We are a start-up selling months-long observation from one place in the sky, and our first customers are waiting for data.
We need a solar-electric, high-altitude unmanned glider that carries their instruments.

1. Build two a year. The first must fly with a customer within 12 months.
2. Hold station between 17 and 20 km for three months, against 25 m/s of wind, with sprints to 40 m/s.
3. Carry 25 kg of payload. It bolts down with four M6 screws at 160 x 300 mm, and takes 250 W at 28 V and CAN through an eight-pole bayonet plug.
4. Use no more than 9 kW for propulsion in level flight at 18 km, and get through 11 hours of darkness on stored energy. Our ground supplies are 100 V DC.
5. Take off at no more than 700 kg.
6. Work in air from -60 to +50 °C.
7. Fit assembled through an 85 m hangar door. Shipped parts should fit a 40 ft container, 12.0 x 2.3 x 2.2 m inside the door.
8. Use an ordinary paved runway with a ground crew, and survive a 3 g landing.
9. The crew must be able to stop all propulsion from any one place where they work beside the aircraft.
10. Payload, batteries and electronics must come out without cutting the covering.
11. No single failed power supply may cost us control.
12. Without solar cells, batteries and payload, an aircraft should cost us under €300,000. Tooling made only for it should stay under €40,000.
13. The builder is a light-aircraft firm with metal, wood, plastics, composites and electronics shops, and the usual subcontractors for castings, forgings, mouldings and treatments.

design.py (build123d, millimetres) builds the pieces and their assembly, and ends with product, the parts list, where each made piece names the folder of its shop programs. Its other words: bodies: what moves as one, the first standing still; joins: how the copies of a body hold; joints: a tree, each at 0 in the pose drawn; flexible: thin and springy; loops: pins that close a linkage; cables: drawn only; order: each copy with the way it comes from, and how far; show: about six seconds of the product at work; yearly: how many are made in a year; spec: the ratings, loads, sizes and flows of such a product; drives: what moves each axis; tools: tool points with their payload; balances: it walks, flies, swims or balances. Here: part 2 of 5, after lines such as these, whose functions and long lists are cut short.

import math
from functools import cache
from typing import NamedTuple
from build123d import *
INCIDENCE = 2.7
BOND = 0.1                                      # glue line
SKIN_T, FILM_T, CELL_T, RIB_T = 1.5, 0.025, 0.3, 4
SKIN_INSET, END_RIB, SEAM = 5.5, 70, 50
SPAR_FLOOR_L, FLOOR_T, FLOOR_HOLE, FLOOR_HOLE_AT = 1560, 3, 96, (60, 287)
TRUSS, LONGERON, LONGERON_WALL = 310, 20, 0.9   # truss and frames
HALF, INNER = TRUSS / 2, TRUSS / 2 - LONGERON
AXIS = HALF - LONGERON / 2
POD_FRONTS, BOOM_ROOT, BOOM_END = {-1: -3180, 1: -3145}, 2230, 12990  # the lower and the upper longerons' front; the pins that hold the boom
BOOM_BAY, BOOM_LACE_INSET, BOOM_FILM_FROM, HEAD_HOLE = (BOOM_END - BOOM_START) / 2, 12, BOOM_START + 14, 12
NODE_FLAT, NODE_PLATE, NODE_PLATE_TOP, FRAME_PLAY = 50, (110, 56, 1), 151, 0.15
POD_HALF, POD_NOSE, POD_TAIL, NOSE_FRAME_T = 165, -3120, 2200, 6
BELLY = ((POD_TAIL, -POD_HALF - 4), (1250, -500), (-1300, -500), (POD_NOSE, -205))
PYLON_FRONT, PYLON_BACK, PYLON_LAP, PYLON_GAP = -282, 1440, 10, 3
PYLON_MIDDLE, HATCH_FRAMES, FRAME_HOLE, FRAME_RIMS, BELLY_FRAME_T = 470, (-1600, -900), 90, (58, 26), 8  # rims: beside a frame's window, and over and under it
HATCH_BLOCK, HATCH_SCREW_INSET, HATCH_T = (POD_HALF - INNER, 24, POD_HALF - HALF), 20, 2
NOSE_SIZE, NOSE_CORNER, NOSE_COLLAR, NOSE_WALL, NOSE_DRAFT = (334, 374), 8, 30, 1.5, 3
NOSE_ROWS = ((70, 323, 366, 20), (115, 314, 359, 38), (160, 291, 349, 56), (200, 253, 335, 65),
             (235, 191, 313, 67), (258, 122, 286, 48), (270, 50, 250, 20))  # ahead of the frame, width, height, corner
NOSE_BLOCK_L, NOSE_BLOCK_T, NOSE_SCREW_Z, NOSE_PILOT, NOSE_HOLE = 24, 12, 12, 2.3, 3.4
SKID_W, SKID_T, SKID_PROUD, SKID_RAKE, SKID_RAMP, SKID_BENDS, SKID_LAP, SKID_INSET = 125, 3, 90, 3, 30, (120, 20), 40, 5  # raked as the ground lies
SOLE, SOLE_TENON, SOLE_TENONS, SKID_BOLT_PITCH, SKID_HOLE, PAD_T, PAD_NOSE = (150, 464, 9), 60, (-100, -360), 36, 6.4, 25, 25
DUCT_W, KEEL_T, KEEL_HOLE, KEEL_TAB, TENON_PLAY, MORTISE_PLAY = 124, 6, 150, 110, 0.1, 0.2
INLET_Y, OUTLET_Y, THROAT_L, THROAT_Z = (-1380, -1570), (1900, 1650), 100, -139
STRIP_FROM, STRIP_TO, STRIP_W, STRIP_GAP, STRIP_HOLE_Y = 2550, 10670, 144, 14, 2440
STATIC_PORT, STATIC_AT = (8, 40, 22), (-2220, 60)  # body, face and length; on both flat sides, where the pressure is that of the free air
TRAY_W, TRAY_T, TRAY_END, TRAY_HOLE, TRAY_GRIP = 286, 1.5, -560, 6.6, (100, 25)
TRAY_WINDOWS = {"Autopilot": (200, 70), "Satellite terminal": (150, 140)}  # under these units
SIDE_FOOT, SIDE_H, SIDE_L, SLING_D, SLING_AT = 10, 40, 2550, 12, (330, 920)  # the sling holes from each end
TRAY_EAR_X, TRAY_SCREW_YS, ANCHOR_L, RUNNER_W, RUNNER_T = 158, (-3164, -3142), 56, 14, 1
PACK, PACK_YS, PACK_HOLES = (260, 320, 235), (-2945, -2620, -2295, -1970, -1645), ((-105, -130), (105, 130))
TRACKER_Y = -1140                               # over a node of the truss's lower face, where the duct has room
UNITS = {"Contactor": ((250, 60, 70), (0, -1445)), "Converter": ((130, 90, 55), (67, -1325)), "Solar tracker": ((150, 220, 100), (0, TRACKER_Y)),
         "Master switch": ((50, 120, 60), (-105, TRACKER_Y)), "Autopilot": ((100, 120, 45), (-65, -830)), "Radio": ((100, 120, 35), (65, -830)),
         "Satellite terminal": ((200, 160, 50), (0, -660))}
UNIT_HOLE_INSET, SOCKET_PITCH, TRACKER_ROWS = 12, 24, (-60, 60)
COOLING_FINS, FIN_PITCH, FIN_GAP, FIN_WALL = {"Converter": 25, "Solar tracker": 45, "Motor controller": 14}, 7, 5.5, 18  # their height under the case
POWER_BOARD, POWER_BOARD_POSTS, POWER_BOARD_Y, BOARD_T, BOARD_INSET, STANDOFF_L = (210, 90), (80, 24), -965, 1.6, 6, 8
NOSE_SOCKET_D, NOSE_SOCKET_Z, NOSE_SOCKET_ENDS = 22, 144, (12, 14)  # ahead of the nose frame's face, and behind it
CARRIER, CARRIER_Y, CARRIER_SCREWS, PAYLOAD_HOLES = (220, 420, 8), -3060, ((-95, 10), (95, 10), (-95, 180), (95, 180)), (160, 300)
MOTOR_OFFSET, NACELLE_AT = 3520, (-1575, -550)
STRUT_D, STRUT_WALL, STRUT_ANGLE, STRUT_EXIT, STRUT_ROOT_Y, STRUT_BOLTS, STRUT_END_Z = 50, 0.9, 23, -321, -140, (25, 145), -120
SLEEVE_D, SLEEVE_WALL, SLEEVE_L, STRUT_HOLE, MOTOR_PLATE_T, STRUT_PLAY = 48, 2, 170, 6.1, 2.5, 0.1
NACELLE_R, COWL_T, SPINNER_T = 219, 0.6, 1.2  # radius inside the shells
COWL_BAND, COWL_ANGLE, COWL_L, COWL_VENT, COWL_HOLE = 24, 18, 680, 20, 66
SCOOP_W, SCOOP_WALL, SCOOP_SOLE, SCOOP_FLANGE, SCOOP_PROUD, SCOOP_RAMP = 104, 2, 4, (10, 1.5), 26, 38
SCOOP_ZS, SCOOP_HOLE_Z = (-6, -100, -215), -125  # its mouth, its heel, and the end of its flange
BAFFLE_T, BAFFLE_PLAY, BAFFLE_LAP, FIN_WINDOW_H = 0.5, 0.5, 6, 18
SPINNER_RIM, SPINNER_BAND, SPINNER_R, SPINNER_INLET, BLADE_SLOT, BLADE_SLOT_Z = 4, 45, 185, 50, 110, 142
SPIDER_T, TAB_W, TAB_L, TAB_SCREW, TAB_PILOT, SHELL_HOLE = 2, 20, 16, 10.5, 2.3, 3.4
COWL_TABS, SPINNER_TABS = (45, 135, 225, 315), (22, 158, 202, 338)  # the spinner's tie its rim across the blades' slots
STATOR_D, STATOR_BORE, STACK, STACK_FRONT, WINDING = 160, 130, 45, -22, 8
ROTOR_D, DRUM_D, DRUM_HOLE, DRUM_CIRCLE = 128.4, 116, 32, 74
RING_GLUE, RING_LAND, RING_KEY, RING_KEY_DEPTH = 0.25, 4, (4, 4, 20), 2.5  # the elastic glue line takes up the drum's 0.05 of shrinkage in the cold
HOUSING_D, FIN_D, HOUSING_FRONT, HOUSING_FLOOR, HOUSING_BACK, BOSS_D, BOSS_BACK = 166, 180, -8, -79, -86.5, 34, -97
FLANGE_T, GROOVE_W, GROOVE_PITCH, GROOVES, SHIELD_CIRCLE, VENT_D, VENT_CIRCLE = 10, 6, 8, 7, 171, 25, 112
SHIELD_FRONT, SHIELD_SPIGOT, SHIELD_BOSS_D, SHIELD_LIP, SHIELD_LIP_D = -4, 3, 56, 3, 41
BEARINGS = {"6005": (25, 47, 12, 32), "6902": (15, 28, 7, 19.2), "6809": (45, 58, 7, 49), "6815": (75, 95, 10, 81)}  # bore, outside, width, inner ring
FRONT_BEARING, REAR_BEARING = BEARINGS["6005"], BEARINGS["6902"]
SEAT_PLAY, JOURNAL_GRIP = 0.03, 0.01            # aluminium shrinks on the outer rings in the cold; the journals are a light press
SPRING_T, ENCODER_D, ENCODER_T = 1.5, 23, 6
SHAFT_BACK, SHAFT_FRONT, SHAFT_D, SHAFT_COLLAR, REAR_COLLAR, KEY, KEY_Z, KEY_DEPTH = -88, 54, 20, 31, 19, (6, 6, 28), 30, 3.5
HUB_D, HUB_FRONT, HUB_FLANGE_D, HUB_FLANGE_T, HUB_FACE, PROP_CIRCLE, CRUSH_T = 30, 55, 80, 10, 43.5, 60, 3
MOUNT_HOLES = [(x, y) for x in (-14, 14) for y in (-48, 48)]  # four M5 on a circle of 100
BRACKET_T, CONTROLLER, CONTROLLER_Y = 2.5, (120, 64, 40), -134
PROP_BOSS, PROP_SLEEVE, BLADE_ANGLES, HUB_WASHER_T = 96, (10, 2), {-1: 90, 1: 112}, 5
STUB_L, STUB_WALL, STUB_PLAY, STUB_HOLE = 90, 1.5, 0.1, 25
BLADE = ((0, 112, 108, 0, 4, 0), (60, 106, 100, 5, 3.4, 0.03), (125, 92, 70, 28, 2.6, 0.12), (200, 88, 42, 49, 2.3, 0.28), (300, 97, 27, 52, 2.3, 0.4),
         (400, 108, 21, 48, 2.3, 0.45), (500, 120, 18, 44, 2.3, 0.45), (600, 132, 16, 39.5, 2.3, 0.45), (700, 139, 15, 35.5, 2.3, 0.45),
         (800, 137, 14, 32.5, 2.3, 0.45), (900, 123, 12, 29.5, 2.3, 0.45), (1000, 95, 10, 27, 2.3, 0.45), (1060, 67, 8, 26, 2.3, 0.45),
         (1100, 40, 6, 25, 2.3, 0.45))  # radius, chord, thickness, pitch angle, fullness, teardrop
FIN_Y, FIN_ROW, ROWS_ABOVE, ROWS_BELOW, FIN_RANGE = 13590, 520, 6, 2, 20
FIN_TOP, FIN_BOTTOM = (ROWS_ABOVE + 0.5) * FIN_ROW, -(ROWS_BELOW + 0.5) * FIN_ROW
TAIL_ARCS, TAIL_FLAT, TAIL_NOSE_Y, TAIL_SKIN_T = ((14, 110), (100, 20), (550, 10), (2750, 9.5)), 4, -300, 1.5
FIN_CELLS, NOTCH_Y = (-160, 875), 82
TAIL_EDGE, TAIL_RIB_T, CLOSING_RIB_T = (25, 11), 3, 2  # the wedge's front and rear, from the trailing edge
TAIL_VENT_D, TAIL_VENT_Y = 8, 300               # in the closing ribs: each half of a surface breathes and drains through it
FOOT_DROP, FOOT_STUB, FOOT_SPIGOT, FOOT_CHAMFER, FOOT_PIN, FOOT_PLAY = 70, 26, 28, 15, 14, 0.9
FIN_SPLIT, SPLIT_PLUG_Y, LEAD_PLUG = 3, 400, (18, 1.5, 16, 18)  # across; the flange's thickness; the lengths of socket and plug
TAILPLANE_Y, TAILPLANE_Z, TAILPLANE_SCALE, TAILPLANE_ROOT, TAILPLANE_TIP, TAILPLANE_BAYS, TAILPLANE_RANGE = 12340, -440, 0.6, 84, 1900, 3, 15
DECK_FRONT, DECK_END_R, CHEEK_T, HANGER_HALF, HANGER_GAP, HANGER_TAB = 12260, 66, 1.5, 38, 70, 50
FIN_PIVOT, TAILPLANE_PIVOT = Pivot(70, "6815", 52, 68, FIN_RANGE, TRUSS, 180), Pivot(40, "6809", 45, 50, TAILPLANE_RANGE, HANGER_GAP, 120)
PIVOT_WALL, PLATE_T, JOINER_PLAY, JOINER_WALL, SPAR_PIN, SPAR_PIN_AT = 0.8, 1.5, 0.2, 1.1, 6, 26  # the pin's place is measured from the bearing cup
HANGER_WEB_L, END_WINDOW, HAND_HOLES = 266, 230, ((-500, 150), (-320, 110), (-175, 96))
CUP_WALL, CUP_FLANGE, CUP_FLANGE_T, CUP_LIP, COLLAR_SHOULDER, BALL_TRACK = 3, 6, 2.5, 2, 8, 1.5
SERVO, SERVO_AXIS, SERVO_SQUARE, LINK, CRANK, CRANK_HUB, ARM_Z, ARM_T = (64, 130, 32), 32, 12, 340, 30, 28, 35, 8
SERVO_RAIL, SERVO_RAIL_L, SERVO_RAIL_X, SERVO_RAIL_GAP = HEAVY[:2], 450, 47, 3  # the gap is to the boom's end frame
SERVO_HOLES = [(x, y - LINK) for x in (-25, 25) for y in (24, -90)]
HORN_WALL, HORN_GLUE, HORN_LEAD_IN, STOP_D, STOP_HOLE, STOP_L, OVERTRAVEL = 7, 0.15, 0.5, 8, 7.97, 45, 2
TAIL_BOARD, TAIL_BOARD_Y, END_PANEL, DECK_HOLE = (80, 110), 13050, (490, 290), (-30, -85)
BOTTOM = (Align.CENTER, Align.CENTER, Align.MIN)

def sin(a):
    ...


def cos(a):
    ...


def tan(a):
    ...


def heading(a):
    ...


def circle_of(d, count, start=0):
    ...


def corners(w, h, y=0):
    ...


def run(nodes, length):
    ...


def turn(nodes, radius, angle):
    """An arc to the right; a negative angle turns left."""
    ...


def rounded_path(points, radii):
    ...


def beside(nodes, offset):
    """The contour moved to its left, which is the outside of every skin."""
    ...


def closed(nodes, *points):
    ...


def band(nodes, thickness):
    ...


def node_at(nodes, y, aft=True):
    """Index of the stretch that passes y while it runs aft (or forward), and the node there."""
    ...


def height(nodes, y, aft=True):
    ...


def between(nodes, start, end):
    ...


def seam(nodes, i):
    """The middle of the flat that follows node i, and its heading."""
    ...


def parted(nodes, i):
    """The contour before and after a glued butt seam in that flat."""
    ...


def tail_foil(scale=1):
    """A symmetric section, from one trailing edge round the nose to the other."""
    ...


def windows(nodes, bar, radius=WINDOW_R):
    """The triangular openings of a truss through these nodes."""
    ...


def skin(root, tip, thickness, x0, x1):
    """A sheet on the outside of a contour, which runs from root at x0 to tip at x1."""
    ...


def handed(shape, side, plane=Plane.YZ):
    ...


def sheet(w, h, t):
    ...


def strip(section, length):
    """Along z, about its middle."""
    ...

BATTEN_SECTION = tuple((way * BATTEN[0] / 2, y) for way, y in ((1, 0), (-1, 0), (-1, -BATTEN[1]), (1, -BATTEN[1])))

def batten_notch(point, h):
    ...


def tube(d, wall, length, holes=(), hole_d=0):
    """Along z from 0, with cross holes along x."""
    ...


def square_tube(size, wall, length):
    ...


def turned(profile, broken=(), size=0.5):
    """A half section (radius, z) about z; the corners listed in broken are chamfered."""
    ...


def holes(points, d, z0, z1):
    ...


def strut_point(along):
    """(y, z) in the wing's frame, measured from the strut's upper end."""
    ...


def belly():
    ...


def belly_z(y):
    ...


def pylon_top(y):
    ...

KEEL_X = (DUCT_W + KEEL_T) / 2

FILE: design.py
@cache
def make_nose_frame():
    low = BELLY[-1][1] + 0.05
    with BuildPart() as part:
        with BuildSketch():
            with Locations((0, (low + POD_HALF) / 2)):
                Rectangle(2 * POD_HALF, POD_HALF - low)
            with GridLocations(2 * AXIS, 2 * AXIS, 2, 2):
                Rectangle(LONGERON + 2 * FRAME_PLAY, LONGERON + 2 * FRAME_PLAY, mode=Mode.SUBTRACT)
            with Locations((0, -9)):
                Rectangle(2 * INNER, 2 * INNER - 6, mode=Mode.SUBTRACT)
            with Locations((0, SIDE_H / 2 - INNER)):
                Rectangle(TRAY_W + 4, SIDE_H + 8, mode=Mode.SUBTRACT)
            with Locations((0, NOSE_SOCKET_Z)):
                Circle(NOSE_SOCKET_D / 2 + BOND, mode=Mode.SUBTRACT)
        extrude(amount=NOSE_FRAME_T)
    return part.part


@cache
def make_pod_side():
    roof = POD_HALF + SKIN_T
    with BuildPart() as part:
        extrude(closed(beside(belly(), SKIN_T), (POD_NOSE, BELLY[-1][1]), (POD_NOSE, roof), (PYLON_FRONT, roof), (PYLON_FRONT, pylon_top(PYLON_FRONT)),
                       (PYLON_BACK, pylon_top(PYLON_BACK)), (PYLON_BACK, roof), (POD_TAIL, roof), BELLY[0]), amount=SKIN_T, dir=(0, 0, 1))
        with Locations(STATIC_AT):
            Hole(STATIC_PORT[0] / 2 + BOND)
    return part.part


SOLE_AT = Pos(0, HATCH_FRAMES[1] - 0.5, BELLY[1][1] + 0.2) * Rot(-SKID_RAKE, 0, 0)  # the rear edge of the sole's underside, in the fuselage's frame
SKID_TIP = SKID_INSET - SOLE[1]
SKID_BOLTS = [(i * SKID_BOLT_PITCH, SKID_TIP + SKID_LAP / 2) for i in (-1, 0, 1)]


def on_sole(y, z):
    point = (SOLE_AT * Pos(0, y, z)).position
    return point.Y, point.Z


def skid_contour():
    """The bow's upper face, from its tail to the lap that is bolted under the sole."""
    low, knee = SKID_T - SKID_PROUD, SKID_TIP + SKID_LAP
    return rounded_path([(-SKID_INSET, low), (knee - low / tan(SKID_RAMP), low), (knee, 0), (SKID_TIP, 0)], SKID_BENDS)


def belly_openings():
    """Half width and stretch of the inlet, the outlet and the skid's window."""
    return [(half, between(belly(), *ys)) for half, ys in ((DUCT_W / 2, INLET_Y), (KEEL_X + 5, OUTLET_Y), (SKID_W / 2 + 1, (HATCH_FRAMES[1], on_sole(-SOLE[1], 0)[0])))]


@cache
def make_belly_skin():
    with BuildPart() as part:
        add(skin(belly(), None, SKIN_T, -POD_HALF, POD_HALF))
        add([skin(beside(nodes, -1), None, SKIN_T + 2, -half, half) for half, nodes in belly_openings()], mode=Mode.SUBTRACT)
    return part.part


@cache
def make_skid():
    """Its bolts take the drag, and the pad the weight."""
    with BuildPart() as part:
        add(skin(skid_contour(), None, SKID_T, -SKID_W / 2, SKID_W / 2))
        add(holes(SKID_BOLTS, SKID_HOLE, -SKID_T, 0), mode=Mode.SUBTRACT)
    return part.part


@cache
def make_skid_pad():
    """Five of these are bonded side by side between sole and skid."""
    front = SKID_TIP + SKID_LAP + PAD_NOSE
    with BuildPart() as part:
        extrude(closed(between(skid_contour(), -SKID_INSET, front), (front, 0), (-SKID_INSET, 0)), amount=PAD_T, dir=(0, 0, 1))
    return part.part


@cache
def make_sole():
    """Lies in a rebate of both keels, on their tenons."""
    with BuildPart() as part:
        with BuildSketch():
            Rectangle(*SOLE[:2], align=(Align.CENTER, Align.MAX))
            with Locations(*((0, y) for y in SOLE_TENONS)), GridLocations(2 * KEEL_X, 0, 2, 1):
                Rectangle(KEEL_T + 2 * MORTISE_PLAY, SOLE_TENON + 2 * MORTISE_PLAY, mode=Mode.SUBTRACT)
        extrude(amount=SOLE[2])
        add(holes(SKID_BOLTS, SKID_HOLE, 0, SOLE[2]), mode=Mode.SUBTRACT)
    return part.part


DUCT_WALLS = {name: (Vector(y, height(belly(), y, aft=False) + 1.2), Vector(TRACKER_Y + way * THROAT_L / 2, THROAT_Z - 1))
              for name, y, way in zip(("Duct rear wall", "Duct front wall"), INLET_Y, (1, -1))}  # lower and upper edge


KEEL_ENDS, KEEL_TOP, KEEL_TONGUE = (HATCH_FRAMES[0] + RIB_T + BOND, HATCH_FRAMES[1] - BOND), -HALF - FLOOR_T - BOND, THROAT_L + 4


@cache
def make_keel():
    """Housed in the two frames under the hatch; its tongue passes the flange and closes the duct's throat."""
    (front, rear), top, throat, seat = KEEL_ENDS, KEEL_TOP, KEEL_TONGUE / 2, SOLE[2] + BOND
    (foot, head), step = DUCT_WALLS["Duct front wall"], on_sole(-SOLE[1] - 0.5, seat)
    tenons = [on_sole(y + way * SOLE_TENON / 2, z) for y in SOLE_TENONS for way, z in ((1, seat), (1, 0.5), (-1, 0.5), (-1, seat))]
    tabs = [belly_z(y) + KEEL_TAB - BOND for y in HATCH_FRAMES]
    nose, heel = HATCH_FRAMES[0], HATCH_FRAMES[1] + BELLY_FRAME_T
    with BuildPart() as part:
        with BuildSketch():
            add(closed(between(beside(belly(), -BOND), step[0] - 1, nose), (nose, tabs[0]), (front, tabs[0]), (front, top),
                       (TRACKER_Y - throat, top), (TRACKER_Y - throat, THROAT_Z), (TRACKER_Y + throat, THROAT_Z), (TRACKER_Y + throat, top),
                       (rear, top), (rear, tabs[1]), (heel, tabs[1]), (heel, BELLY[1][1] + BOND), (rear, BELLY[1][1] + BOND), (rear, on_sole(0, seat)[1]), *tenons, step))
            add(windows([(front + 10, foot.Y), (front + 10, top - 10), (head.X - 40, top - 10)], 40, 15), mode=Mode.SUBTRACT)
            with Locations((rear - KEEL_HOLE / 2 - 50, (top + BELLY[1][1]) / 2)):
                Circle(KEEL_HOLE / 2, mode=Mode.SUBTRACT)
        extrude(amount=KEEL_T)
    return part.part


@cache
def make_keel_flange():
    """Bonded under a lower longeron: it holds a keel's upper edge, and leads the drag into the truss."""
    with BuildPart() as part:
        with BuildSketch():
            with Locations((DUCT_W / 2, KEEL_ENDS[0])):
                Rectangle(HALF - DUCT_W / 2, KEEL_ENDS[1] - KEEL_ENDS[0], align=Align.MIN)
            with Locations((KEEL_X, TRACKER_Y)):
                Rectangle(KEEL_T + 2 * TENON_PLAY, KEEL_TONGUE + 2 * TENON_PLAY, mode=Mode.SUBTRACT)
        extrude(amount=FLOOR_T)
    return part.part


@cache
def make_duct_wall(name):
    low, high = DUCT_WALLS[name]
    return sheet(DUCT_W - 2 * BOND, round((high - low).length), SKIN_T)


HATCH_SEAMS = [y + RIB_T / 2 for y in HATCH_FRAMES]
ROOFS = {"Pod roof": (POD_NOSE, HATCH_SEAMS[0]), "Pod middle roof": (HATCH_SEAMS[1], PYLON_FRONT), "Pod rear roof": (PYLON_BACK, POD_TAIL)}
HATCH_L = HATCH_SEAMS[1] - HATCH_SEAMS[0] - 1
HATCH_SCREWS = corners(POD_HALF + INNER, HATCH_L - 2 * HATCH_SCREW_INSET)


@cache
def make_roof(name):
    return sheet(2 * POD_HALF, ROOFS[name][1] - ROOFS[name][0], SKIN_T)


@cache
def make_hatch():
    """Over the drawer's plugs, the master switch and the power board"""
    with BuildPart() as part:
        Box(2 * POD_HALF - 1, HATCH_L, HATCH_T, align=BOTTOM)
        with Locations(*HATCH_SCREWS):
            Hole(NOSE_HOLE / 2)
    return part.part


@cache
def make_hatch_block():
    with BuildPart() as part:
        Box(*HATCH_BLOCK, align=BOTTOM)
        Hole(NOSE_PILOT / 2)
    return part.part


PYLON_NOSE_H = math.floor(pylon_top(PYLON_FRONT) - POD_HALF - SKIN_T)


def pylon_contour():
    """The pylon's nose in plan: (y, x) from its first frame."""
    nodes = [(Vector(0, -POD_HALF), 180)]
    run(nodes, PYLON_LAP)
    turn(nodes, POD_HALF, 180)
    run(nodes, PYLON_LAP)
    return nodes


@cache
def make_pylon_nose():
    """Stands on the pod's roof, ahead of the pylon's first frame."""
    return skin(pylon_contour(), None, SKIN_T, 0, PYLON_NOSE_H)


# The nose: z points forward from the nose frame and y up
NOSE_MIDDLE, NOSE_TIP, NOSE_SEAM = (POD_HALF + BELLY[-1][1]) / 2, NOSE_ROWS[-1][0], 0.3
PLUG_D, PLUG_HOLE, ARMING_L, PROBE_D, PROBE_HOLE, PROBE_BACK = 16, 16.5, 20, 8, 8.2, 40


def collar_row(z):
    return z, *(size - 2 * z * tan(NOSE_DRAFT) for size in NOSE_SIZE), NOSE_CORNER


def on_collar(out, x, y, z):
    """A place on the outside of the nose's collar, with z square to its wall."""
    return Location(Plane((x, y, z), z_dir=out * cos(NOSE_DRAFT) + Vector(0, 0, sin(NOSE_DRAFT))))


NOSE_SCREWS = {(hand, y): on_collar(Vector(hand, 0, 0), hand * collar_row(NOSE_SCREW_Z)[1] / 2, y, NOSE_SCREW_Z) for hand in (-1, 1) for y in (-AXIS, AXIS)}
PLUG_SEAT = on_collar(Vector(0, -1, 0), 0, NOSE_MIDDLE - collar_row(NOSE_COLLAR / 2)[2] / 2, NOSE_COLLAR / 2)


def nose_form(wall, start):
    """The nose as a solid, so far inside its outer face."""
    def section(z, w, h, r, side_slope=0, top_slope=0):
        back = wall * min(sin(side_slope), tan(top_slope))
        side, top = ((wall - back * sin(slope)) / cos(slope) for slope in (side_slope, top_slope))
        return Plane.XY.offset(z - back) * Pos(0, NOSE_MIDDLE) * RectangleRounded(w - 2 * side, h - 2 * top, r - side, mode=Mode.PRIVATE)

    rows = [collar_row(NOSE_COLLAR), *NOSE_ROWS]
    slopes = [[math.degrees(math.atan2((a[i] - b[i]) / 2, b[0] - a[0])) for i in (1, 2)] for a, b in zip(rows, rows[2:])]
    rim, sections = section(*collar_row(start)), [section(*row, *pair) for row, pair in zip(rows, [(0, 0), *slopes, (85, 60)])]
    with BuildPart() as part:
        loft([rim, sections[0]], ruled=True)
        loft(sections)
    return part.part


@cache
def make_nose_cap():
    """Screwed to four blocks; it comes off for the drawer."""
    outside, inside = nose_form(0, NOSE_SEAM), nose_form(NOSE_WALL, 0)
    with BuildPart() as part:
        add(outside)
        add(inside, mode=Mode.SUBTRACT)
        with Locations(*NOSE_SCREWS.values()):
            Cylinder(NOSE_HOLE / 2, 10, mode=Mode.SUBTRACT)
        with Locations(PLUG_SEAT):
            Cylinder(PLUG_HOLE / 2, 10, mode=Mode.SUBTRACT)
        with Locations((0, NOSE_MIDDLE, NOSE_TIP)):
            Cylinder(PROBE_HOLE / 2, 10, mode=Mode.SUBTRACT)
    return part.part


def block_width(y):
    return collar_row(y)[1] / 2 - NOSE_WALL - HALF - 0.02


BLOCK_PILOT = Location(Plane((block_width(NOSE_SCREW_Z - NOSE_WALL * sin(NOSE_DRAFT)), NOSE_SCREW_Z - NOSE_WALL * sin(NOSE_DRAFT), NOSE_BLOCK_T / 2),
                             z_dir=heading(NOSE_DRAFT)))


@cache
def make_nose_block():
    """Bonded to a longeron and the nose frame; the nose cap's taper seats on it"""
    with BuildPart() as part:
        with BuildSketch():
            Polygon((0, 0), (block_width(0), 0), (block_width(NOSE_BLOCK_L), NOSE_BLOCK_L), (0, NOSE_BLOCK_L), align=None)
        extrude(amount=NOSE_BLOCK_T)
        with Locations(BLOCK_PILOT):
            Cylinder(NOSE_PILOT / 2, 30, mode=Mode.SUBTRACT)
    return part.part


@cache
def make_boom_side_film():
    with BuildPart() as part:
        Box(BOOM_END - BOOM_FILM_FROM - 2 * BOND, TRUSS, FILM_T, align=BOTTOM)
        with Locations((STRIP_HOLE_Y - (BOOM_FILM_FROM + BOOM_END) / 2, 0)):
            Hole(12)  # for the strips' lead
    return part.part


@cache
def make_boom_top_film():
    return sheet(DECK_FRONT - BOOM_FILM_FROM - 2 * BOND, TRUSS, FILM_T)


@cache
def make_boom_joint_cover():
    """Held by peelable tape; it comes off for the boom's connector and its pins, one of which has its head in the hole"""
    with BuildPart() as part:
        Box(BOOM_FILM_FROM - POD_TAIL - 2 * BOND, TRUSS, FILM_T, align=BOTTOM)
        with Locations((BOOM_ROOT - (POD_TAIL + BOOM_FILM_FROM) / 2, -AXIS)):
            Hole(HEAD_HOLE / 2)
    return part.part


@cache
def make_boom_strip():
    return sheet(STRIP_TO - STRIP_FROM, STRIP_W, CELL_T)


def unit_holes(size):
    return [(way * (size[0] / 2 - UNIT_HOLE_INSET), way * (size[1] / 2 - UNIT_HOLE_INSET)) for way in (-1, 1)]


def unit_places(name):
    """Each pod has two converters, either of which carries it alone."""
    x, y = UNITS[name][1]
    return [(-x, y), (x, y)] if name == "Converter" else [(x, y)]


def board_holes(size, y=0):
    """Four more posts back the power board against the push of its plugs."""
    return corners(size[0] - 2 * BOARD_INSET, size[1] - 2 * BOARD_INSET, y) + (corners(*POWER_BOARD_POSTS, y) if size == POWER_BOARD else [])


def flange(radius, thickness, length):
    """Section of a flange bent down: the bend starts at the origin, on the sheet's underside."""
    nodes = [(Vector(0, 0), 0)]
    turn(nodes, radius, 90)
    run(nodes, length - radius - thickness)
    return band(nodes, thickness)


TRAY_Z, TRAY_EAR = RUNNER_T - INNER, (POD_FRONTS[-1], POD_NOSE - 0.5)  # its underside, and the ears' edges
SLING_HOLES = (*SLING_AT, *(SIDE_L - at for at in SLING_AT))


def tray_ears(inner):
    """From this x outward; they lie on the lower longerons, ahead of the nose frame."""
    with BuildSketch() as ears:
        with Locations(((inner + TRAY_EAR_X) / 2, sum(TRAY_EAR) / 2)):
            RectangleRounded(TRAY_EAR_X - inner, TRAY_EAR[1] - TRAY_EAR[0], 4)
    return ears.sketch


@cache
def make_tray():
    """The floor of the drawer that carries batteries and avionics. Four screws in shear hold its ears on the longerons."""
    with BuildPart() as part:
        with BuildSketch():
            add(tray_ears(-TRAY_EAR_X))
            with Locations((0, (TRAY_EAR[1] + TRAY_END) / 2)):
                Rectangle(TRAY_W, TRAY_END - TRAY_EAR[1])
            with Locations((0, sum(TRAY_EAR) / 2)):
                SlotOverall(*TRAY_GRIP, mode=Mode.SUBTRACT)
            with Locations(*((0, y) for y in PACK_YS)):
                RectangleRounded(PACK[0] - 80, PACK[1] - 30, 25, mode=Mode.SUBTRACT)
            for name, (w, length) in TRAY_WINDOWS.items():
                with Locations((0, UNITS[name][1][1])):
                    RectangleRounded(w, length, 20, mode=Mode.SUBTRACT)
            with Locations((0, TRACKER_Y)):
                RectangleRounded(UNITS["Solar tracker"][0][0] - 2 * FIN_WALL, THROAT_L, 8, mode=Mode.SUBTRACT)
            with Locations(*((x, y + at) for at in PACK_YS for x, y in PACK_HOLES), *((x, y + CARRIER_Y) for x, y in CARRIER_SCREWS),
                           *((x, y) for x in (-AXIS, AXIS) for y in TRAY_SCREW_YS)):
                Circle(TRAY_HOLE / 2, mode=Mode.SUBTRACT)
            with Locations(*((x + at[0], y + at[1]) for name, (size, _) in UNITS.items() for at in unit_places(name) for x, y in unit_holes(size))):
                Circle(2.25, mode=Mode.SUBTRACT)
            with Locations(*board_holes(POWER_BOARD, POWER_BOARD_Y)):
                Circle(2.1, mode=Mode.SUBTRACT)
        extrude(amount=TRAY_T)
    return part.part


@cache
def make_drawer_side():
    """Two of these angles make a channel of the tray, which then bears two packs overhanging, or all five when it is slung by the holes."""
    with BuildPart() as part:
        with BuildSketch():
            Rectangle(SIDE_FOOT, TRAY_T, align=Align.MIN)
            Rectangle(TRAY_T, SIDE_H, align=Align.MIN)
        extrude(amount=SIDE_L)
        with Locations(*(Pos(0, SIDE_H / 2, z) * Rot(0, 90, 0) for z in SLING_HOLES)):
            Cylinder(SLING_D / 2, SIDE_FOOT, mode=Mode.SUBTRACT)
    return part.part


@cache
def make_drawer_runner():
    """Bonded under each edge of the tray; it slides on the longeron."""
    inner = TRAY_W / 2 - RUNNER_W
    with BuildPart() as part:
        with BuildSketch():
            add(tray_ears(inner))
            with Locations((inner + RUNNER_W / 2, (sum(TRAY_EAR) / 2 + TRAY_END) / 2)):
                RectangleRounded(RUNNER_W, TRAY_END - sum(TRAY_EAR) / 2, 5)
            with Locations(*((AXIS, y) for y in TRAY_SCREW_YS)):
                Circle(TRAY_HOLE / 2, mode=Mode.SUBTRACT)
        extrude(amount=RUNNER_T)
    return part.part


@cache
def make_payload_carrier():
    """Four M6 for the payload."""
    w, length, t = CARRIER
    with BuildPart() as part:
        with BuildSketch():
            RectangleRounded(w, length, 40)
            with GridLocations(0, length / 2 - 10, 1, 2):
                RectangleRounded(w - 90, length / 2 - 35, 25, mode=Mode.SUBTRACT)
            with Locations(*CARRIER_SCREWS, *corners(*PAYLOAD_HOLES)):
                Circle(3, mode=Mode.SUBTRACT)
        extrude(amount=t)
    return part.part


@cache
def make_board(size):
    with BuildPart() as part:
        with BuildSketch():
            RectangleRounded(*size, 3)
            with Locations(*board_holes(size)):
                Circle(1.6, mode=Mode.SUBTRACT)
        extrude(amount=BOARD_T)
    return part.part


# ================================================================ propeller drive
NACELLE = Pos(0, *NACELLE_AT) * Rot(90 + INCIDENCE, 0, 0)  # in the wing's frame
STRUT_RAKE = STRUT_ANGLE - INCIDENCE


def strut_in_nacelle(along):
    point = (NACELLE.inverse() * Pos(0, *strut_point(along))).position
    return point.Y, point.Z


STRUT_L = round((STRUT_END_Z - strut_in_nacelle(0)[1]) / cos(STRUT_RAKE))
STRUT_HOLES = (*STRUT_BOLTS, *(STRUT_L - at for at in STRUT_BOLTS))
STACK_BACK = STACK_FRONT - STACK
FRONT_BEARING_Z, REAR_BEARING_Z = HOUSING_FRONT, HOUSING_FLOOR - REAR_BEARING[2]
BEARING_FRONT = FRONT_BEARING_Z + FRONT_BEARING[2]
PROP_Z = HUB_FACE + SPIDER_T + PROP_BOSS / 2


@cache
def make_strut():
    return tube(STRUT_D, STRUT_WALL, STRUT_L, STRUT_HOLES, STRUT_HOLE)


@cache
def make_strut_sleeve():
    return tube(SLEEVE_D, SLEEVE_WALL, SLEEVE_L, STRUT_BOLTS, STRUT_HOLE)


BRACKET_BASE = STRUT_D / 2 - BRACKET_T  # where the bend begins
BRACKET_LOW, BRACKET_HIGH = -60, 84


def bracket_cheek():
    """Outline (y, z) of a cheek, from the end of its bend."""
    start = HOUSING_BACK - 2 * BRACKET_T
    y, z = strut_in_nacelle(STRUT_HOLES[-1])
    return [(BRACKET_LOW, start), (BRACKET_HIGH, start), (y + 20, z + 5), (y + 20, z - 14), (y - 16, z - 14), (BRACKET_LOW, start - 22)]


@cache
def bracket_foot():
    with BuildSketch() as foot:
        with Locations((BRACKET_BASE, BRACKET_LOW)):
            Rectangle(BRACKET_BASE - 2, BRACKET_HIGH - BRACKET_LOW, align=(Align.MAX, Align.MIN))
        Circle(BOSS_D / 2 + 0.2, mode=Mode.SUBTRACT)
        with Locations(*MOUNT_HOLES):
            Circle(2.75, mode=Mode.SUBTRACT)
    return foot.sketch


@cache
def make_motor_bracket(side):
    """An angle: its foot is screwed to the motor, its cheek is bolted to the strut."""
    back = HOUSING_BACK - BRACKET_T
    with BuildPart() as part:
        extrude(Plane((BRACKET_BASE, BRACKET_HIGH, back), x_dir=(1, 0, 0), z_dir=(0, -1, 0)) * flange(BRACKET_T, BRACKET_T, 2 * BRACKET_T + 1),
                amount=BRACKET_HIGH - BRACKET_LOW, dir=(0, -1, 0))
        split(bisect_by=Plane.XY.offset(back - BRACKET_T))
        with BuildSketch(Plane.YZ.offset(STRUT_D / 2)):
            Polygon(*bracket_cheek()[::-1], align=None)
            with Locations(*map(strut_in_nacelle, STRUT_HOLES[2:])):
                Circle(STRUT_HOLE / 2, mode=Mode.SUBTRACT)
        extrude(amount=BRACKET_T, dir=(1, 0, 0))
        extrude(Pos(0, 0, back) * bracket_foot(), amount=BRACKET_T)
    return handed(part.part, side)


def groove_fronts():
    return [HOUSING_FRONT - FLANGE_T - i * GROOVE_PITCH for i in range(GROOVES)]


HOUSING_VENTS = [(VENT_CIRCLE / 2 * cos(a), VENT_CIRCLE / 2 * sin(a)) for a in (-30, 0, 30, 150, 180, 210)]

@cache
def make_motor_housing():
    fins = [point for z in groove_fronts() for point in ((FIN_D / 2, z), (HOUSING_D / 2, z), (HOUSING_D / 2, z - GROOVE_W), (FIN_D / 2, z - GROOVE_W))]
    last, seat = groove_fronts()[-1] - GROOVE_PITCH, (REAR_BEARING[1] + SEAT_PLAY) / 2
    profile = [(STATOR_D / 2, HOUSING_FRONT), (FIN_D / 2, HOUSING_FRONT), (seat, HOUSING_FLOOR)]
    profile = [*profile[:2], *fins, (FIN_D / 2, last), (HOUSING_D / 2, last), (HOUSING_D / 2, HOUSING_BACK), (BOSS_D / 2, HOUSING_BACK), (BOSS_D / 2, BOSS_BACK),
               (ENCODER_D / 2, BOSS_BACK), (ENCODER_D / 2, REAR_BEARING_Z - SPRING_T), (seat, REAR_BEARING_Z - SPRING_T), profile[2],
               (STATOR_D / 2 - 1.5, HOUSING_FLOOR), (STATOR_D / 2 - 1.5, STACK_BACK), (STATOR_D / 2, STACK_BACK)]
    with BuildPart() as part:
        add(turned(profile, (0, -4, -8)))
        add(holes(circle_of(SHIELD_CIRCLE, 6), 4, HOUSING_FRONT - FLANGE_T, HOUSING_FRONT), mode=Mode.SUBTRACT)  # M4
        add(holes(MOUNT_HOLES, 5, HOUSING_BACK, HOUSING_FLOOR), mode=Mode.SUBTRACT)  # M5
        add(holes(HOUSING_VENTS, VENT_D, HOUSING_BACK, HOUSING_FLOOR), mode=Mode.SUBTRACT)
    return part.part


@cache
def make_end_shield():
    spigot, back, front, seat = STATOR_D / 2 - 0.02, HOUSING_FRONT - SHIELD_SPIGOT, BEARING_FRONT + SHIELD_LIP, (FRONT_BEARING[1] + SEAT_PLAY) / 2
    with BuildPart() as part:
        add(turned([(spigot, back), (spigot, HOUSING_FRONT), (FIN_D / 2, HOUSING_FRONT), (FIN_D / 2, SHIELD_FRONT), (SHIELD_BOSS_D / 2, SHIELD_FRONT),
                    (SHIELD_BOSS_D / 2, front), (SHIELD_LIP_D / 2, front), (SHIELD_LIP_D / 2, BEARING_FRONT), (seat, BEARING_FRONT), (seat, HOUSING_FRONT),
                    (spigot - 3, HOUSING_FRONT), (spigot - 3, back)], (0, 5, 9)))
        add(holes(circle_of(SHIELD_CIRCLE, 6), 4.5, HOUSING_FRONT, SHIELD_FRONT), mode=Mode.SUBTRACT)
        add(holes(circle_of(VENT_CIRCLE, 6, 30), VENT_D, HOUSING_FRONT, SHIELD_FRONT), mode=Mode.SUBTRACT)
    return part.part


SHAFT_THREAD, MAGNET = 22, (6, 3)
DRUM_R, RING_KEY_Z, DRUM_HOLES = DRUM_D / 2 - RING_GLUE, STACK_BACK + STACK / 2, circle_of(DRUM_CIRCLE, 6, 30)


@cache
def make_rotor_shaft():
    """Shaft and rotor drum in one; the magnet ring is centred on a land beside the drum's rim, keyed and bonded."""
    land, rim, seat = DRUM_D / 2 - 0.02, STACK_BACK - 3, STACK_BACK - 1
    front, rear = ((bearing[0] + JOURNAL_GRIP) / 2 for bearing in (FRONT_BEARING, REAR_BEARING))
    with BuildPart() as part:
        add(turned([(0, SHAFT_BACK), (rear, SHAFT_BACK), (rear, HOUSING_FLOOR), (REAR_COLLAR / 2, HOUSING_FLOOR),
                    (REAR_COLLAR / 2, rim), (land + 2, rim), (land + 2, seat), (land, seat), (land, seat + RING_LAND), (DRUM_R, seat + RING_LAND + 1), (DRUM_R, STACK_FRONT - 2),
                    (SHAFT_COLLAR / 2, STACK_FRONT - 2), (SHAFT_COLLAR / 2, FRONT_BEARING_Z), (front, FRONT_BEARING_Z),
                    (front, BEARING_FRONT - 0.5), (SHAFT_D / 2 - 0.01, BEARING_FRONT - 0.5), (SHAFT_D / 2 - 0.01, SHAFT_FRONT), (0, SHAFT_FRONT)], (1, 10, 14, 16)))
        add(holes(DRUM_HOLES, DRUM_HOLE, rim, STACK_FRONT), mode=Mode.SUBTRACT)
        add(holes([(0, 0)], 8, SHAFT_FRONT - SHAFT_THREAD, SHAFT_FRONT), mode=Mode.SUBTRACT)  # M8
        add(holes([(0, 0)], 6.8, SHAFT_FRONT - SHAFT_THREAD - 3, SHAFT_FRONT), mode=Mode.SUBTRACT)
        add(holes([(0, 0)], MAGNET[0] + 0.1, SHAFT_BACK, SHAFT_BACK + MAGNET[1]), mode=Mode.SUBTRACT)
        for key, floor, z in ((KEY, SHAFT_D / 2 - KEY_DEPTH, KEY_Z), (RING_KEY, DRUM_R - RING_KEY_DEPTH, RING_KEY_Z)):  # DIN 6885
            with BuildSketch(Plane.YZ.offset(floor)):
                with Locations((0, z)):
                    SlotOverall(key[2], key[0], rotation=90)
            extrude(amount=key[1], mode=Mode.SUBTRACT)
    return part.part


KEYWAY_TO = SHAFT_D / 2 + 2.8


@cache
def make_prop_hub():
    back = HUB_FACE - HUB_FLANGE_T
    with BuildPart() as part:
        add(turned([(SHAFT_D / 2, BEARING_FRONT), (HUB_D / 2, BEARING_FRONT), (HUB_D / 2, back), (HUB_FLANGE_D / 2, back), (HUB_FLANGE_D / 2, HUB_FACE),
                    (HUB_D / 2, HUB_FACE), (HUB_D / 2, HUB_FRONT), (SHAFT_D / 2, HUB_FRONT)], (0, 6)))
        add(holes(circle_of(PROP_CIRCLE, 6, 30), 5, back, HUB_FACE), mode=Mode.SUBTRACT)  # M5
        Box(KEYWAY_TO, KEY[0], 3 * HUB_FRONT, align=(Align.MIN, Align.CENTER, Align.CENTER), mode=Mode.SUBTRACT)
    return part.part


STUB_R = SPINNER_INLET / 2 - STUB_PLAY


@cache
def make_crush_plate():
    """Its stub centres the spinner's nose, and is vented sideways."""
    with BuildPart() as part:
        add(turned([(HUB_D / 2, 0), (HUB_FLANGE_D / 2, 0), (HUB_FLANGE_D / 2, CRUSH_T), (STUB_R, CRUSH_T), (STUB_R, STUB_L), (STUB_R - STUB_WALL, STUB_L),
                    (STUB_R - STUB_WALL, CRUSH_T), (HUB_D / 2, CRUSH_T)], (4,), 0.8))
        add(holes(circle_of(PROP_CIRCLE, 6, 30), 5.5, 0, CRUSH_T), mode=Mode.SUBTRACT)
        with Locations((0, 0, STUB_L / 2)), PolarLocations(0, 2, angular_range=180):
            Cylinder(STUB_HOLE / 2, HUB_FLANGE_D, rotation=(0, 90, 0), mode=Mode.SUBTRACT)
    return part.part


@cache
def make_prop_sleeve():
    """Six of these are bonded through the boss. They take the screws' clamp and the torque, so the wood's shrinking loosens nothing."""
    return tube(*PROP_SLEEVE, PROP_BOSS)


@cache
def make_hub_washer():
    return make_ring(8.4, HUB_D - 1, HUB_WASHER_T)


PROP_BORE, PROP_HOLE = HUB_D + 0.2, PROP_SLEEVE[0] + 2 * BOND


@cache
def blade():
    """One blade along x, with its half of the boss."""
    def section(radius, chord, thickness, pitch, fullness, drop):
        points = []
        for a in range(0, 360, 15):
            u, w = (math.copysign(abs(v) ** (2 / fullness), v) for v in (round(cos(a), 9), round(sin(a), 9)))
            along, up = u * chord / 2, thickness / 2 * (w * (1 + drop * u) + drop * (1 - u * u) * 0.6)
            points.append((radius, along * cos(pitch) - up * sin(pitch), along * sin(pitch) + up * cos(pitch)))
        return Face(Wire([Edge.make_spline(side, parameters=list(range(13))) for side in (points[:13], points[12:] + points[:1])]))

    sections = [section(*row) for row in BLADE]
    with BuildPart() as part:
        loft(sections)
    return part.part


@cache
def make_propeller(hand=1):
    """Hand 1 turns anticlockwise as seen from ahead."""
    with BuildPart() as part:
        with PolarLocations(0, 2):
            add(blade())
        Box(3 * BLADE[-1][0], 400, PROP_BOSS, mode=Mode.INTERSECT)
        add(holes([(0, 0)], PROP_BORE, -PROP_BOSS, PROP_BOSS) + holes(circle_of(PROP_CIRCLE, 6, 30), PROP_HOLE, -PROP_BOSS, PROP_BOSS), mode=Mode.SUBTRACT)
    return handed(part.part, hand, Plane.XZ)


TAB_FACE = math.sqrt(NACELLE_R ** 2 - (TAB_W / 2) ** 2) - 0.02
TAB_BEND = TAB_FACE - 2 * SPIDER_T


def tabs(cowl):
    return COWL_TABS if cowl else SPINNER_TABS


def controller_pad(inset):
    """Where the cowl's spider carries the controller; it reaches in to the spider's ring."""
    return Pos(0, CONTROLLER_Y + 25) * RectangleRounded(CONTROLLER[0] + 6 - 2 * inset, CONTROLLER[1] + 56 - 2 * inset, 8, mode=Mode.PRIVATE)


SPIDER_RING = FIN_D / 2 + 8


@cache
def spider_blank(cowl):
    ring, root = (SPIDER_RING, 26) if cowl else (HUB_FLANGE_D / 2 + 14, 24)
    with BuildSketch() as blank:
        Circle(ring)
        with Locations(*(Rot(0, 0, a) for a in tabs(cowl))):
            Polygon((0, -root), (TAB_BEND - 8, -TAB_W / 2), (TAB_BEND, -TAB_W / 2), (TAB_BEND, TAB_W / 2), (TAB_BEND - 8, TAB_W / 2), (0, root), align=None)
        if cowl:
            add(controller_pad(0))
            with Locations((0, CONTROLLER_Y)):  # the way out of the controller's fins
                RectangleRounded(CONTROLLER[0] - 2 * FIN_WALL, FIN_WINDOW_H, 4, mode=Mode.SUBTRACT)
            with Locations(*((-x, y + CONTROLLER_Y) for x, y in unit_holes(CONTROLLER)), *circle_of(SHIELD_CIRCLE, 6)):
                Circle(2.25, mode=Mode.SUBTRACT)
        else:
            with Locations(*circle_of(PROP_CIRCLE, 6, 30)):
                Circle(2.75, mode=Mode.SUBTRACT)
        Circle(STATOR_D / 2 - 5 if cowl else PROP_BORE / 2, mode=Mode.SUBTRACT)
    return blank.sketch


@cache
def make_spider(cowl):
    """Carries the cowl (and the motor's controller) or the spinner on four tabs"""
    with BuildPart() as part:
        extrude(spider_blank(cowl), amount=SPIDER_T)
        for a in tabs(cowl):
            extrude(Plane(heading(a) * TAB_BEND, x_dir=heading(a), z_dir=heading(a - 90)) * flange(SPIDER_T, SPIDER_T, TAB_L), amount=TAB_W / 2, both=True)
            with Locations(Plane(heading(a) * TAB_FACE + Vector(0, 0, SPIDER_T - TAB_SCREW), z_dir=heading(a))):
                Cylinder(TAB_PILOT / 2, 6, mode=Mode.SUBTRACT)
    return part.part


@cache
def make_baffle():
    """Bonded to the cowl's spider. It also keeps the cowl's rim round."""
    with BuildPart() as part:
        with BuildSketch():
            Circle(NACELLE_R - BAFFLE_PLAY)
            Circle(SPIDER_RING - BAFFLE_LAP, mode=Mode.SUBTRACT)
            add(controller_pad(BAFFLE_LAP), mode=Mode.SUBTRACT)
        extrude(amount=BAFFLE_T)
    return part.part


def cowl_contour():
    """The inside of the cowl, (radius, z) from its tail to its rim."""
    r = NACELLE_R
    shoulder = COWL_L - COWL_BAND - r * tan(COWL_ANGLE / 2)
    return rounded_path([(COWL_VENT / 2, 0), (r - shoulder * tan(COWL_ANGLE), 0), (r, shoulder), (r, COWL_L)], (6, r))


def spinner_contour():
    """The inside of the spinner, (radius, z) from its nose to its rim."""
    return rounded_path([(SPINNER_INLET / 2, 0), (NACELLE_R, 0), (NACELLE_R, SPINNER_R + SPINNER_BAND - SPINNER_RIM)], (SPINNER_R,))


SPINNER_NOSE = SPINNER_BAND + SPINNER_R
COWL_SCREW_Z, SPINNER_SCREW_Z = SHIELD_FRONT + SPIDER_T - TAB_SCREW, HUB_FACE + SPIDER_T - TAB_SCREW


def cowl_r(z):
    """Inside the cowl's cone."""
    return NACELLE_R + (z + COWL_BAND + NACELLE_R * tan(COWL_ANGLE / 2)) * tan(COWL_ANGLE)


SCOOP_INLET = Location(Plane((0, -cowl_r(SCOOP_HOLE_Z), COWL_L + SCOOP_HOLE_Z), z_dir=(0, -cos(COWL_ANGLE), -sin(COWL_ANGLE))))


def spun(contour, thickness, screw_z, angles):
    with BuildPart() as part:
        revolve(Plane.XZ * band(contour, -thickness), Axis.Z)
        with Locations(*(Plane(heading(a) * NACELLE_R + Vector(0, 0, screw_z), z_dir=heading(a)) for a in angles)):
            Cylinder(SHELL_HOLE / 2, 10, mode=Mode.SUBTRACT)
    return part.part


@cache
def make_cowl():
    y, z = strut_in_nacelle(STRUT_L)
    with BuildPart() as part:
        add(spun(cowl_contour(), COWL_T, COWL_L + COWL_SCREW_Z, COWL_TABS))
        with Locations(Plane((0, y, COWL_L + z), x_dir=(1, 0, 0), z_dir=(0, sin(STRUT_RAKE), -cos(STRUT_RAKE)))):
            Cylinder(COWL_HOLE / 2, COWL_L, align=BOTTOM, mode=Mode.SUBTRACT)
        with Locations(SCOOP_INLET):
            Cylinder(COWL_HOLE / 2, 40, mode=Mode.SUBTRACT)
    return part.part


def cowl_form(offset):
    """A solid that lies so far outside the cowl, in the nacelle's frame."""
    nodes = beside(cowl_contour()[2:], -COWL_T - offset)
    with BuildPart() as part:
        revolve(Plane.XZ * Pos(0, -COWL_L) * closed(nodes, (0, nodes[-1][0].Y), (0, nodes[0][0].Y)), Axis.Z)
    return part.part


@cache
def make_scoop():
    """Bonded to the cowl by its flange, with an elastic adhesive that takes up its shrinkage in the cold; open toward the front."""
    (mouth, heel, tail), low, (lap, flange_t) = SCOOP_ZS, -NACELLE_R - SCOOP_PROUD, SCOOP_FLANGE
    top = low + (heel - tail) * tan(SCOOP_RAMP)
    side_view = Plane.YZ * closed(rounded_path([(low, mouth), (low, heel), (top, tail)], (60,)), (top, mouth))
    with BuildPart() as part:
        add(cowl_form(BOND + flange_t))
        with Locations((0, -NACELLE_R, mouth)):
            Box(SCOOP_W + 2 * lap, NACELLE_R, mouth - tail, align=(Align.CENTER, Align.CENTER, Align.MAX), mode=Mode.INTERSECT)
        extrude(side_view, amount=SCOOP_W / 2, both=True)
        extrude(Pos(0, SCOOP_SOLE, 0) * side_view, amount=SCOOP_W / 2 - SCOOP_WALL, both=True, mode=Mode.SUBTRACT)
        add(cowl_form(BOND), mode=Mode.SUBTRACT)
        chamfer(part.edges().filter_by(Axis.X).group_by(Axis.Y)[0].sort_by(Axis.Z)[-1], SCOOP_SOLE - 1)
    return part.part


SLOT_R = 30


@cache
def make_spinner():
    with BuildPart() as part:
        add(spun(spinner_contour(), SPINNER_T, SPINNER_NOSE - SPINNER_SCREW_Z, SPINNER_TABS))
        with BuildSketch(Plane.YZ):
            with Locations((0, SPINNER_NOSE)):
                RectangleRounded(BLADE_SLOT, 2 * BLADE_SLOT_Z, SLOT_R)
        extrude(amount=2 * NACELLE_R, both=True, mode=Mode.SUBTRACT)
    return part.part


# ================================================================ tail
# A surface's x runs along its spar. A pivot's z runs along the spar from the servo's plate; the servo lies toward -y.
TAIL_SEAM = len(tail_foil()) - 6


def tail_skin_contours(scale):
    """The leading-edge shell, and one side's skin."""
    front, side = parted(beside(tail_foil(scale), BOND), TAIL_SEAM)
    point, h = front[-1]
    return [(Vector(point.X, -point.Y), 180 - h), *front[5:]], side


def tail_rib_outline(scale):
    foil = tail_foil(scale)
    last, (point, h) = node_at(foil, foil[-1][0].X - TAIL_EDGE[0] - BOND)
    return closed([(Vector(point.X, -point.Y), 180 - h), *foil[1:last + 1], (point, h)])


@cache
def make_tail_rib(scale, solid, socket=False):
    """The solid ones close a surface's ends, but for a vent; the open ones are notched for the battens."""
    foil = tail_foil(scale)
    spar, (at, h) = (FIN_PIVOT if scale == 1 else TAILPLANE_PIVOT).spar, seam(foil, TAIL_SEAM)
    bar, boss, end = 11, spar / 2 + 10, foil[-1][0].X - TAIL_EDGE[0]
    ys = [boss + (0.62 * end - boss) * f for f in (0, 0, 0.2, 0.4, 0.57, 0.73, 0.87, 1)], [-boss + (0.75 * TAIL_NOSE_Y * scale + boss) * f for f in (0, 0, 0.55, 1)]
    with BuildPart() as part:
        with BuildSketch():
            add(tail_rib_outline(scale))
            Circle(spar / 2 + BOND, mode=Mode.SUBTRACT)
            if not solid:
                add([batten_notch((at.X, way * at.Y), way * h) for way in (-1, 1)], mode=Mode.SUBTRACT)
                for row in ys:
                    add(windows([(y, (height(foil, y) - bar / 2) * (-1) ** k) for k, y in enumerate(row)], bar, 3), mode=Mode.SUBTRACT)
            else:
                with Locations((TAIL_VENT_Y * scale, 0)):
                    Circle(TAIL_VENT_D / 2, mode=Mode.SUBTRACT)
            if socket:
                with Locations((SPLIT_PLUG_Y, 0)):
                    Circle(LEAD_PLUG[0] / 2 + BOND, mode=Mode.SUBTRACT)
        extrude(amount=CLOSING_RIB_T if solid else TAIL_RIB_T)
    return part.part


@cache
def make_fin_short_rib():
    """Closes the upper fin's lower end, behind the notch."""
    with BuildPart() as part:
        with BuildSketch():
            add(tail_rib_outline(1))
            with Locations((NOTCH_Y, 0)):
                Rectangle(FIN_ROW, FIN_ROW, align=(Align.MAX, Align.CENTER), mode=Mode.SUBTRACT)
            with Locations((SPLIT_PLUG_Y, 0)):
                Circle(LEAD_PLUG[0] / 2 + BOND, mode=Mode.SUBTRACT)
            with Locations((TAIL_VENT_Y, 0)):
                Circle(TAIL_VENT_D / 2, mode=Mode.SUBTRACT)
        extrude(amount=CLOSING_RIB_T)
    return part.part


NOTCH = FIN_ROW / 2 - CLOSING_RIB_T  # the boom's end lies between the ribs at this height
FIN_LEADING_EDGES = {"Fin upper leading edge": (NOTCH, FIN_TOP), "Fin lower leading edge": (FIN_BOTTOM, -NOTCH)}
FIN_HEM = FIN_SPLIT - NOTCH      # where the upper fin's skins end
LOWER_FIN, TAILPLANE_PANEL = -NOTCH - FIN_BOTTOM, TAILPLANE_TIP - TAILPLANE_ROOT
# Each half of a surface: where its nose shell begins and ends along the spar, and where its trailing edge begins
TAIL_SPANS = {"Fin": (NOTCH, FIN_TOP, FIN_HEM), "Fin lower": (FIN_BOTTOM, -NOTCH, FIN_BOTTOM), "Tailplane": (TAILPLANE_ROOT, TAILPLANE_TIP, TAILPLANE_ROOT)}
TAIL_EDGE_SECTION = tuple((-at, way * at * -tan(tail_foil()[-1][1])) for at, way in zip((*TAIL_EDGE, *TAIL_EDGE[::-1]), (-1, -1, 1, 1)))


def tail_batten_length(name):
    """Between the closing ribs."""
    return TAIL_SPANS[name][1] - TAIL_SPANS[name][0] - 2 * (CLOSING_RIB_T + BOND)


def tail_edge_length(name):
    return TAIL_SPANS[name][1] - TAIL_SPANS[name][2]


def make_tail_batten(name):
    return strip(BATTEN_SECTION, tail_batten_length(name))


def make_tail_edge(name):
    return strip(TAIL_EDGE_SECTION, tail_edge_length(name))


@cache
def make_fin_leading_edge(name):
    return skin(tail_skin_contours(1)[0], None, TAIL_SKIN_T, *FIN_LEADING_EDGES[name])


@cache
def make_fin_skin(side):
    with BuildPart() as part:
        add(skin(tail_skin_contours(1)[1], None, TAIL_SKIN_T, FIN_HEM, FIN_TOP))
        with Locations((0, NOTCH_Y, 0)):
            Box(2 * NOTCH, FIN_ROW, FIN_ROW, align=(Align.CENTER, Align.MAX, Align.CENTER), mode=Mode.SUBTRACT)
    return handed(part.part, side)


@cache
def make_fin_lower_skin():
    return skin(tail_skin_contours(1)[1], None, TAIL_SKIN_T, -LOWER_FIN / 2, LOWER_FIN / 2)


NOTCH_WEB_FROM = FIN_HEM + CLOSING_RIB_T


@cache
def make_notch_web():
    return sheet(NOTCH - NOTCH_WEB_FROM, 2 * height(tail_foil(), NOTCH_Y), RIB_T)


@cache
def make_fin_panel(short=False):
    reach = (FIN_ROW - SEAM) / 2
    return skin(between(beside(tail_foil(), TAIL_SKIN_T + 2 * BOND), NOTCH_Y + 15 if short else FIN_CELLS[0], FIN_CELLS[1]), None, CELL_T, -reach, reach)


@cache
def make_tailplane_skin(which):
    """which: 0 the leading-edge shell, 1 the upper or lower skin."""
    return skin(tail_skin_contours(TAILPLANE_SCALE)[which], None, TAIL_SKIN_T, -TAILPLANE_PANEL / 2, TAILPLANE_PANEL / 2)


HORN_Z, HORN_BOLT_HOLE = ARM_Z + ARM_T / 2, 4.1
CUP_FACE = PLATE_T + CUP_FLANGE_T  # outside the plates' gap
FOOT_Z = FIN_BOTTOM - FOOT_STUB    # the lower spar's end
SPARS = {"Fin spar": (FIN_PIVOT, FIN_TOP), "Fin lower spar": (FIN_PIVOT, -FOOT_Z), "Tailplane spar": (TAILPLANE_PIVOT, TAILPLANE_TIP)}  # and its tip


def spar_root(pivot):
    """From the pivot's middle: a spar begins under its bearing."""
    return pivot.gap / 2 + CUP_FACE - BEARINGS[pivot.bearing][2]


def spar_pin(pivot):
    return pivot.gap / 2 + CUP_FACE + SPAR_PIN_AT


def spar_sizes(name):
    """Its length, and the pins' places from its root."""
    pivot, tip = SPARS[name]
    length = tip - spar_root(pivot)
    return length, [spar_pin(pivot) - spar_root(pivot)] + [length - FOOT_PIN] * (name == "Fin lower spar")


@cache
def make_tail_spar(name):
    return tube(SPARS[name][0].spar, PIVOT_WALL, *spar_sizes(name), SPAR_PIN)


def joiner_d(pivot):
    return pivot.spar - 2 * PIVOT_WALL - JOINER_PLAY


def joiner_half(pivot):
    return spar_root(pivot) + pivot.overlap


def joiner_holes(pivot):
    """Place and size: the horn's screw, and the two spars' pins."""
    return [(joiner_half(pivot) - pivot.gap / 2 + HORN_Z, HORN_BOLT_HOLE), *((joiner_half(pivot) + way * spar_pin(pivot), SPAR_PIN) for way in (-1, 1))]


@cache
def make_joiner(pivot):
    """Ground to slide in its two spars, which are cut from one tube and gauged. It carries the horn, and stays in the boom."""
    with BuildPart() as part:
        add(tube(joiner_d(pivot), JOINER_WALL, 2 * joiner_half(pivot)))
        for z, d in joiner_holes(pivot):
            with Locations(Pos(0, 0, z) * Rot(0, 90, 0)):
                Cylinder(d / 2, 2 * pivot.spar, mode=Mode.SUBTRACT)
    return part.part


FOOT_H, FOOT_D = FOOT_DROP - FOOT_STUB, FIN_PIVOT.spar - 2 * PIVOT_WALL - FOOT_PLAY


@cache
def make_fin_foot():
    """The spar's end stands on its shoulder, at z = 0."""
    r = FIN_PIVOT.spar / 2
    with BuildPart() as part:
        add(turned([(0, -FOOT_H), (r - FOOT_CHAMFER, -FOOT_H), (r, FOOT_CHAMFER - FOOT_H), (r, 0), (FOOT_D / 2, 0), (FOOT_D / 2, FOOT_SPIGOT), (0, FOOT_SPIGOT)], (5,), 1))
        with Locations(Pos(0, 0, FOOT_PIN) * Rot(0, 90, 0)):
            Cylinder(SPAR_PIN / 2, 2 * FOOT_D, mode=Mode.SUBTRACT)
    return part.part


def cup_r(pivot):
    return BEARINGS[pivot.bearing][1] / 2 + CUP_WALL


def pivot_openings(pivot):
    """In a servo's plate: its screws, the bearing cup, and the slot that stops the horn."""
    with BuildSketch() as openings:
        Circle(cup_r(pivot) + BOND)
        with Locations(*SERVO_HOLES):
            Circle(2.25)
        SlotArc(Edge.make_circle(pivot.stop, start_angle=270 - pivot.swing - OVERTRAVEL, end_angle=270 + pivot.swing + OVERTRAVEL), STOP_D + 0.6)
    return openings.sketch


WEDGE = FIN_Y - BOOM_END
HANGER_Y = TAILPLANE_Y - FIN_Y


def wedge_contour(inset=0):
    """The boom's end in plan: (y, x) from the fin's pivot."""
    slope = math.degrees(math.atan2(HALF, WEDGE) - math.asin(DECK_END_R / math.hypot(HALF, WEDGE)))
    nodes = [(Vector(-WEDGE, HALF), -slope)]
    run(nodes, math.sqrt(HALF ** 2 + WEDGE ** 2 - DECK_END_R ** 2))
    turn(nodes, DECK_END_R, 180 - 2 * slope)
    run(nodes, math.sqrt(HALF ** 2 + WEDGE ** 2 - DECK_END_R ** 2))
    return beside(nodes, -inset)


def deck_outline():
    return closed(wedge_contour(), (DECK_FRONT - FIN_Y, -HALF), (DECK_FRONT - FIN_Y, HALF)).rotate(Axis.Z, 90)


@cache
def make_deck(lower):
    """The plates over and under the boom's end, which carry the fin's bearings and the tailplane's hangers."""
    rim, first, last = INNER - 4, HANGER_Y + HANGER_HALF + 40, -WEDGE
    with BuildPart() as part:
        with BuildSketch():
            add(deck_outline())
            with Locations((0, HANGER_Y)), GridLocations(HANGER_GAP + PLATE_T, 0, 2, 1):
                Rectangle(PLATE_T + 0.2, (2 * HANGER_HALF if lower else HANGER_TAB) + 0.2, mode=Mode.SUBTRACT)
            if lower:
                last = TAIL_BOARD_Y - FIN_Y - TAIL_BOARD[1] / 2 - 15
                add(pivot_openings(FIN_PIVOT), mode=Mode.SUBTRACT)
                with Locations((-10, HANGER_Y + CRANK)):
                    RectangleRounded(34, 44, 8, mode=Mode.SUBTRACT)  # for the tailplane's pushrod
                with Locations(*board_holes(TAIL_BOARD, TAIL_BOARD_Y - FIN_Y)):
                    Circle(2.1, mode=Mode.SUBTRACT)
            else:
                Circle(cup_r(FIN_PIVOT) + BOND, mode=Mode.SUBTRACT)
                with Locations((FIN_PIVOT.arm / 2, 0)):
                    SlotCenterToCenter(FIN_PIVOT.arm, CUP_FLANGE + 1, mode=Mode.SUBTRACT)  # a driver's way to the horn's link screw, which the cup's flange then covers
                for y, size in HAND_HOLES:  # to the board, the servo, and with a short key to that screw
                    with Locations((0, y)):
                        RectangleRounded(size, size, size / 3, mode=Mode.SUBTRACT)
                with Locations(DECK_HOLE):
                    Circle(LEAD_PLUG[0] / 2 + BOND, mode=Mode.SUBTRACT)  # for the fin array's socket
            add(windows([(rim, first), (-rim, first), (rim, (first + last) / 2), (-rim, last), (rim, last)], 20, 8), mode=Mode.SUBTRACT)
        extrude(amount=PLATE_T)
    return part.part


@cache
def make_servo_rail():
    return square_tube(*SERVO_RAIL, SERVO_RAIL_L)


@cache
def make_deck_film():
    """Held by peelable tape; it comes off for both servos, their pushrods and the tail board."""
    with BuildPart() as part:
        with BuildSketch():
            add(deck_outline())
            with Locations((0, 10)):
                RectangleRounded(TRUSS, 220, 10, mode=Mode.SUBTRACT)
        extrude(amount=FILM_T)
    return part.part


def cheek_contour():
    (first, g), *nose, (last, h) = wedge_contour(CHEEK_T)
    return [(first + heading(g) * 0.35, g), *nose, (last - heading(h) * 0.35, h)]


@cache
def make_cheek():
    return skin(cheek_contour(), None, CHEEK_T, -HALF, HALF)
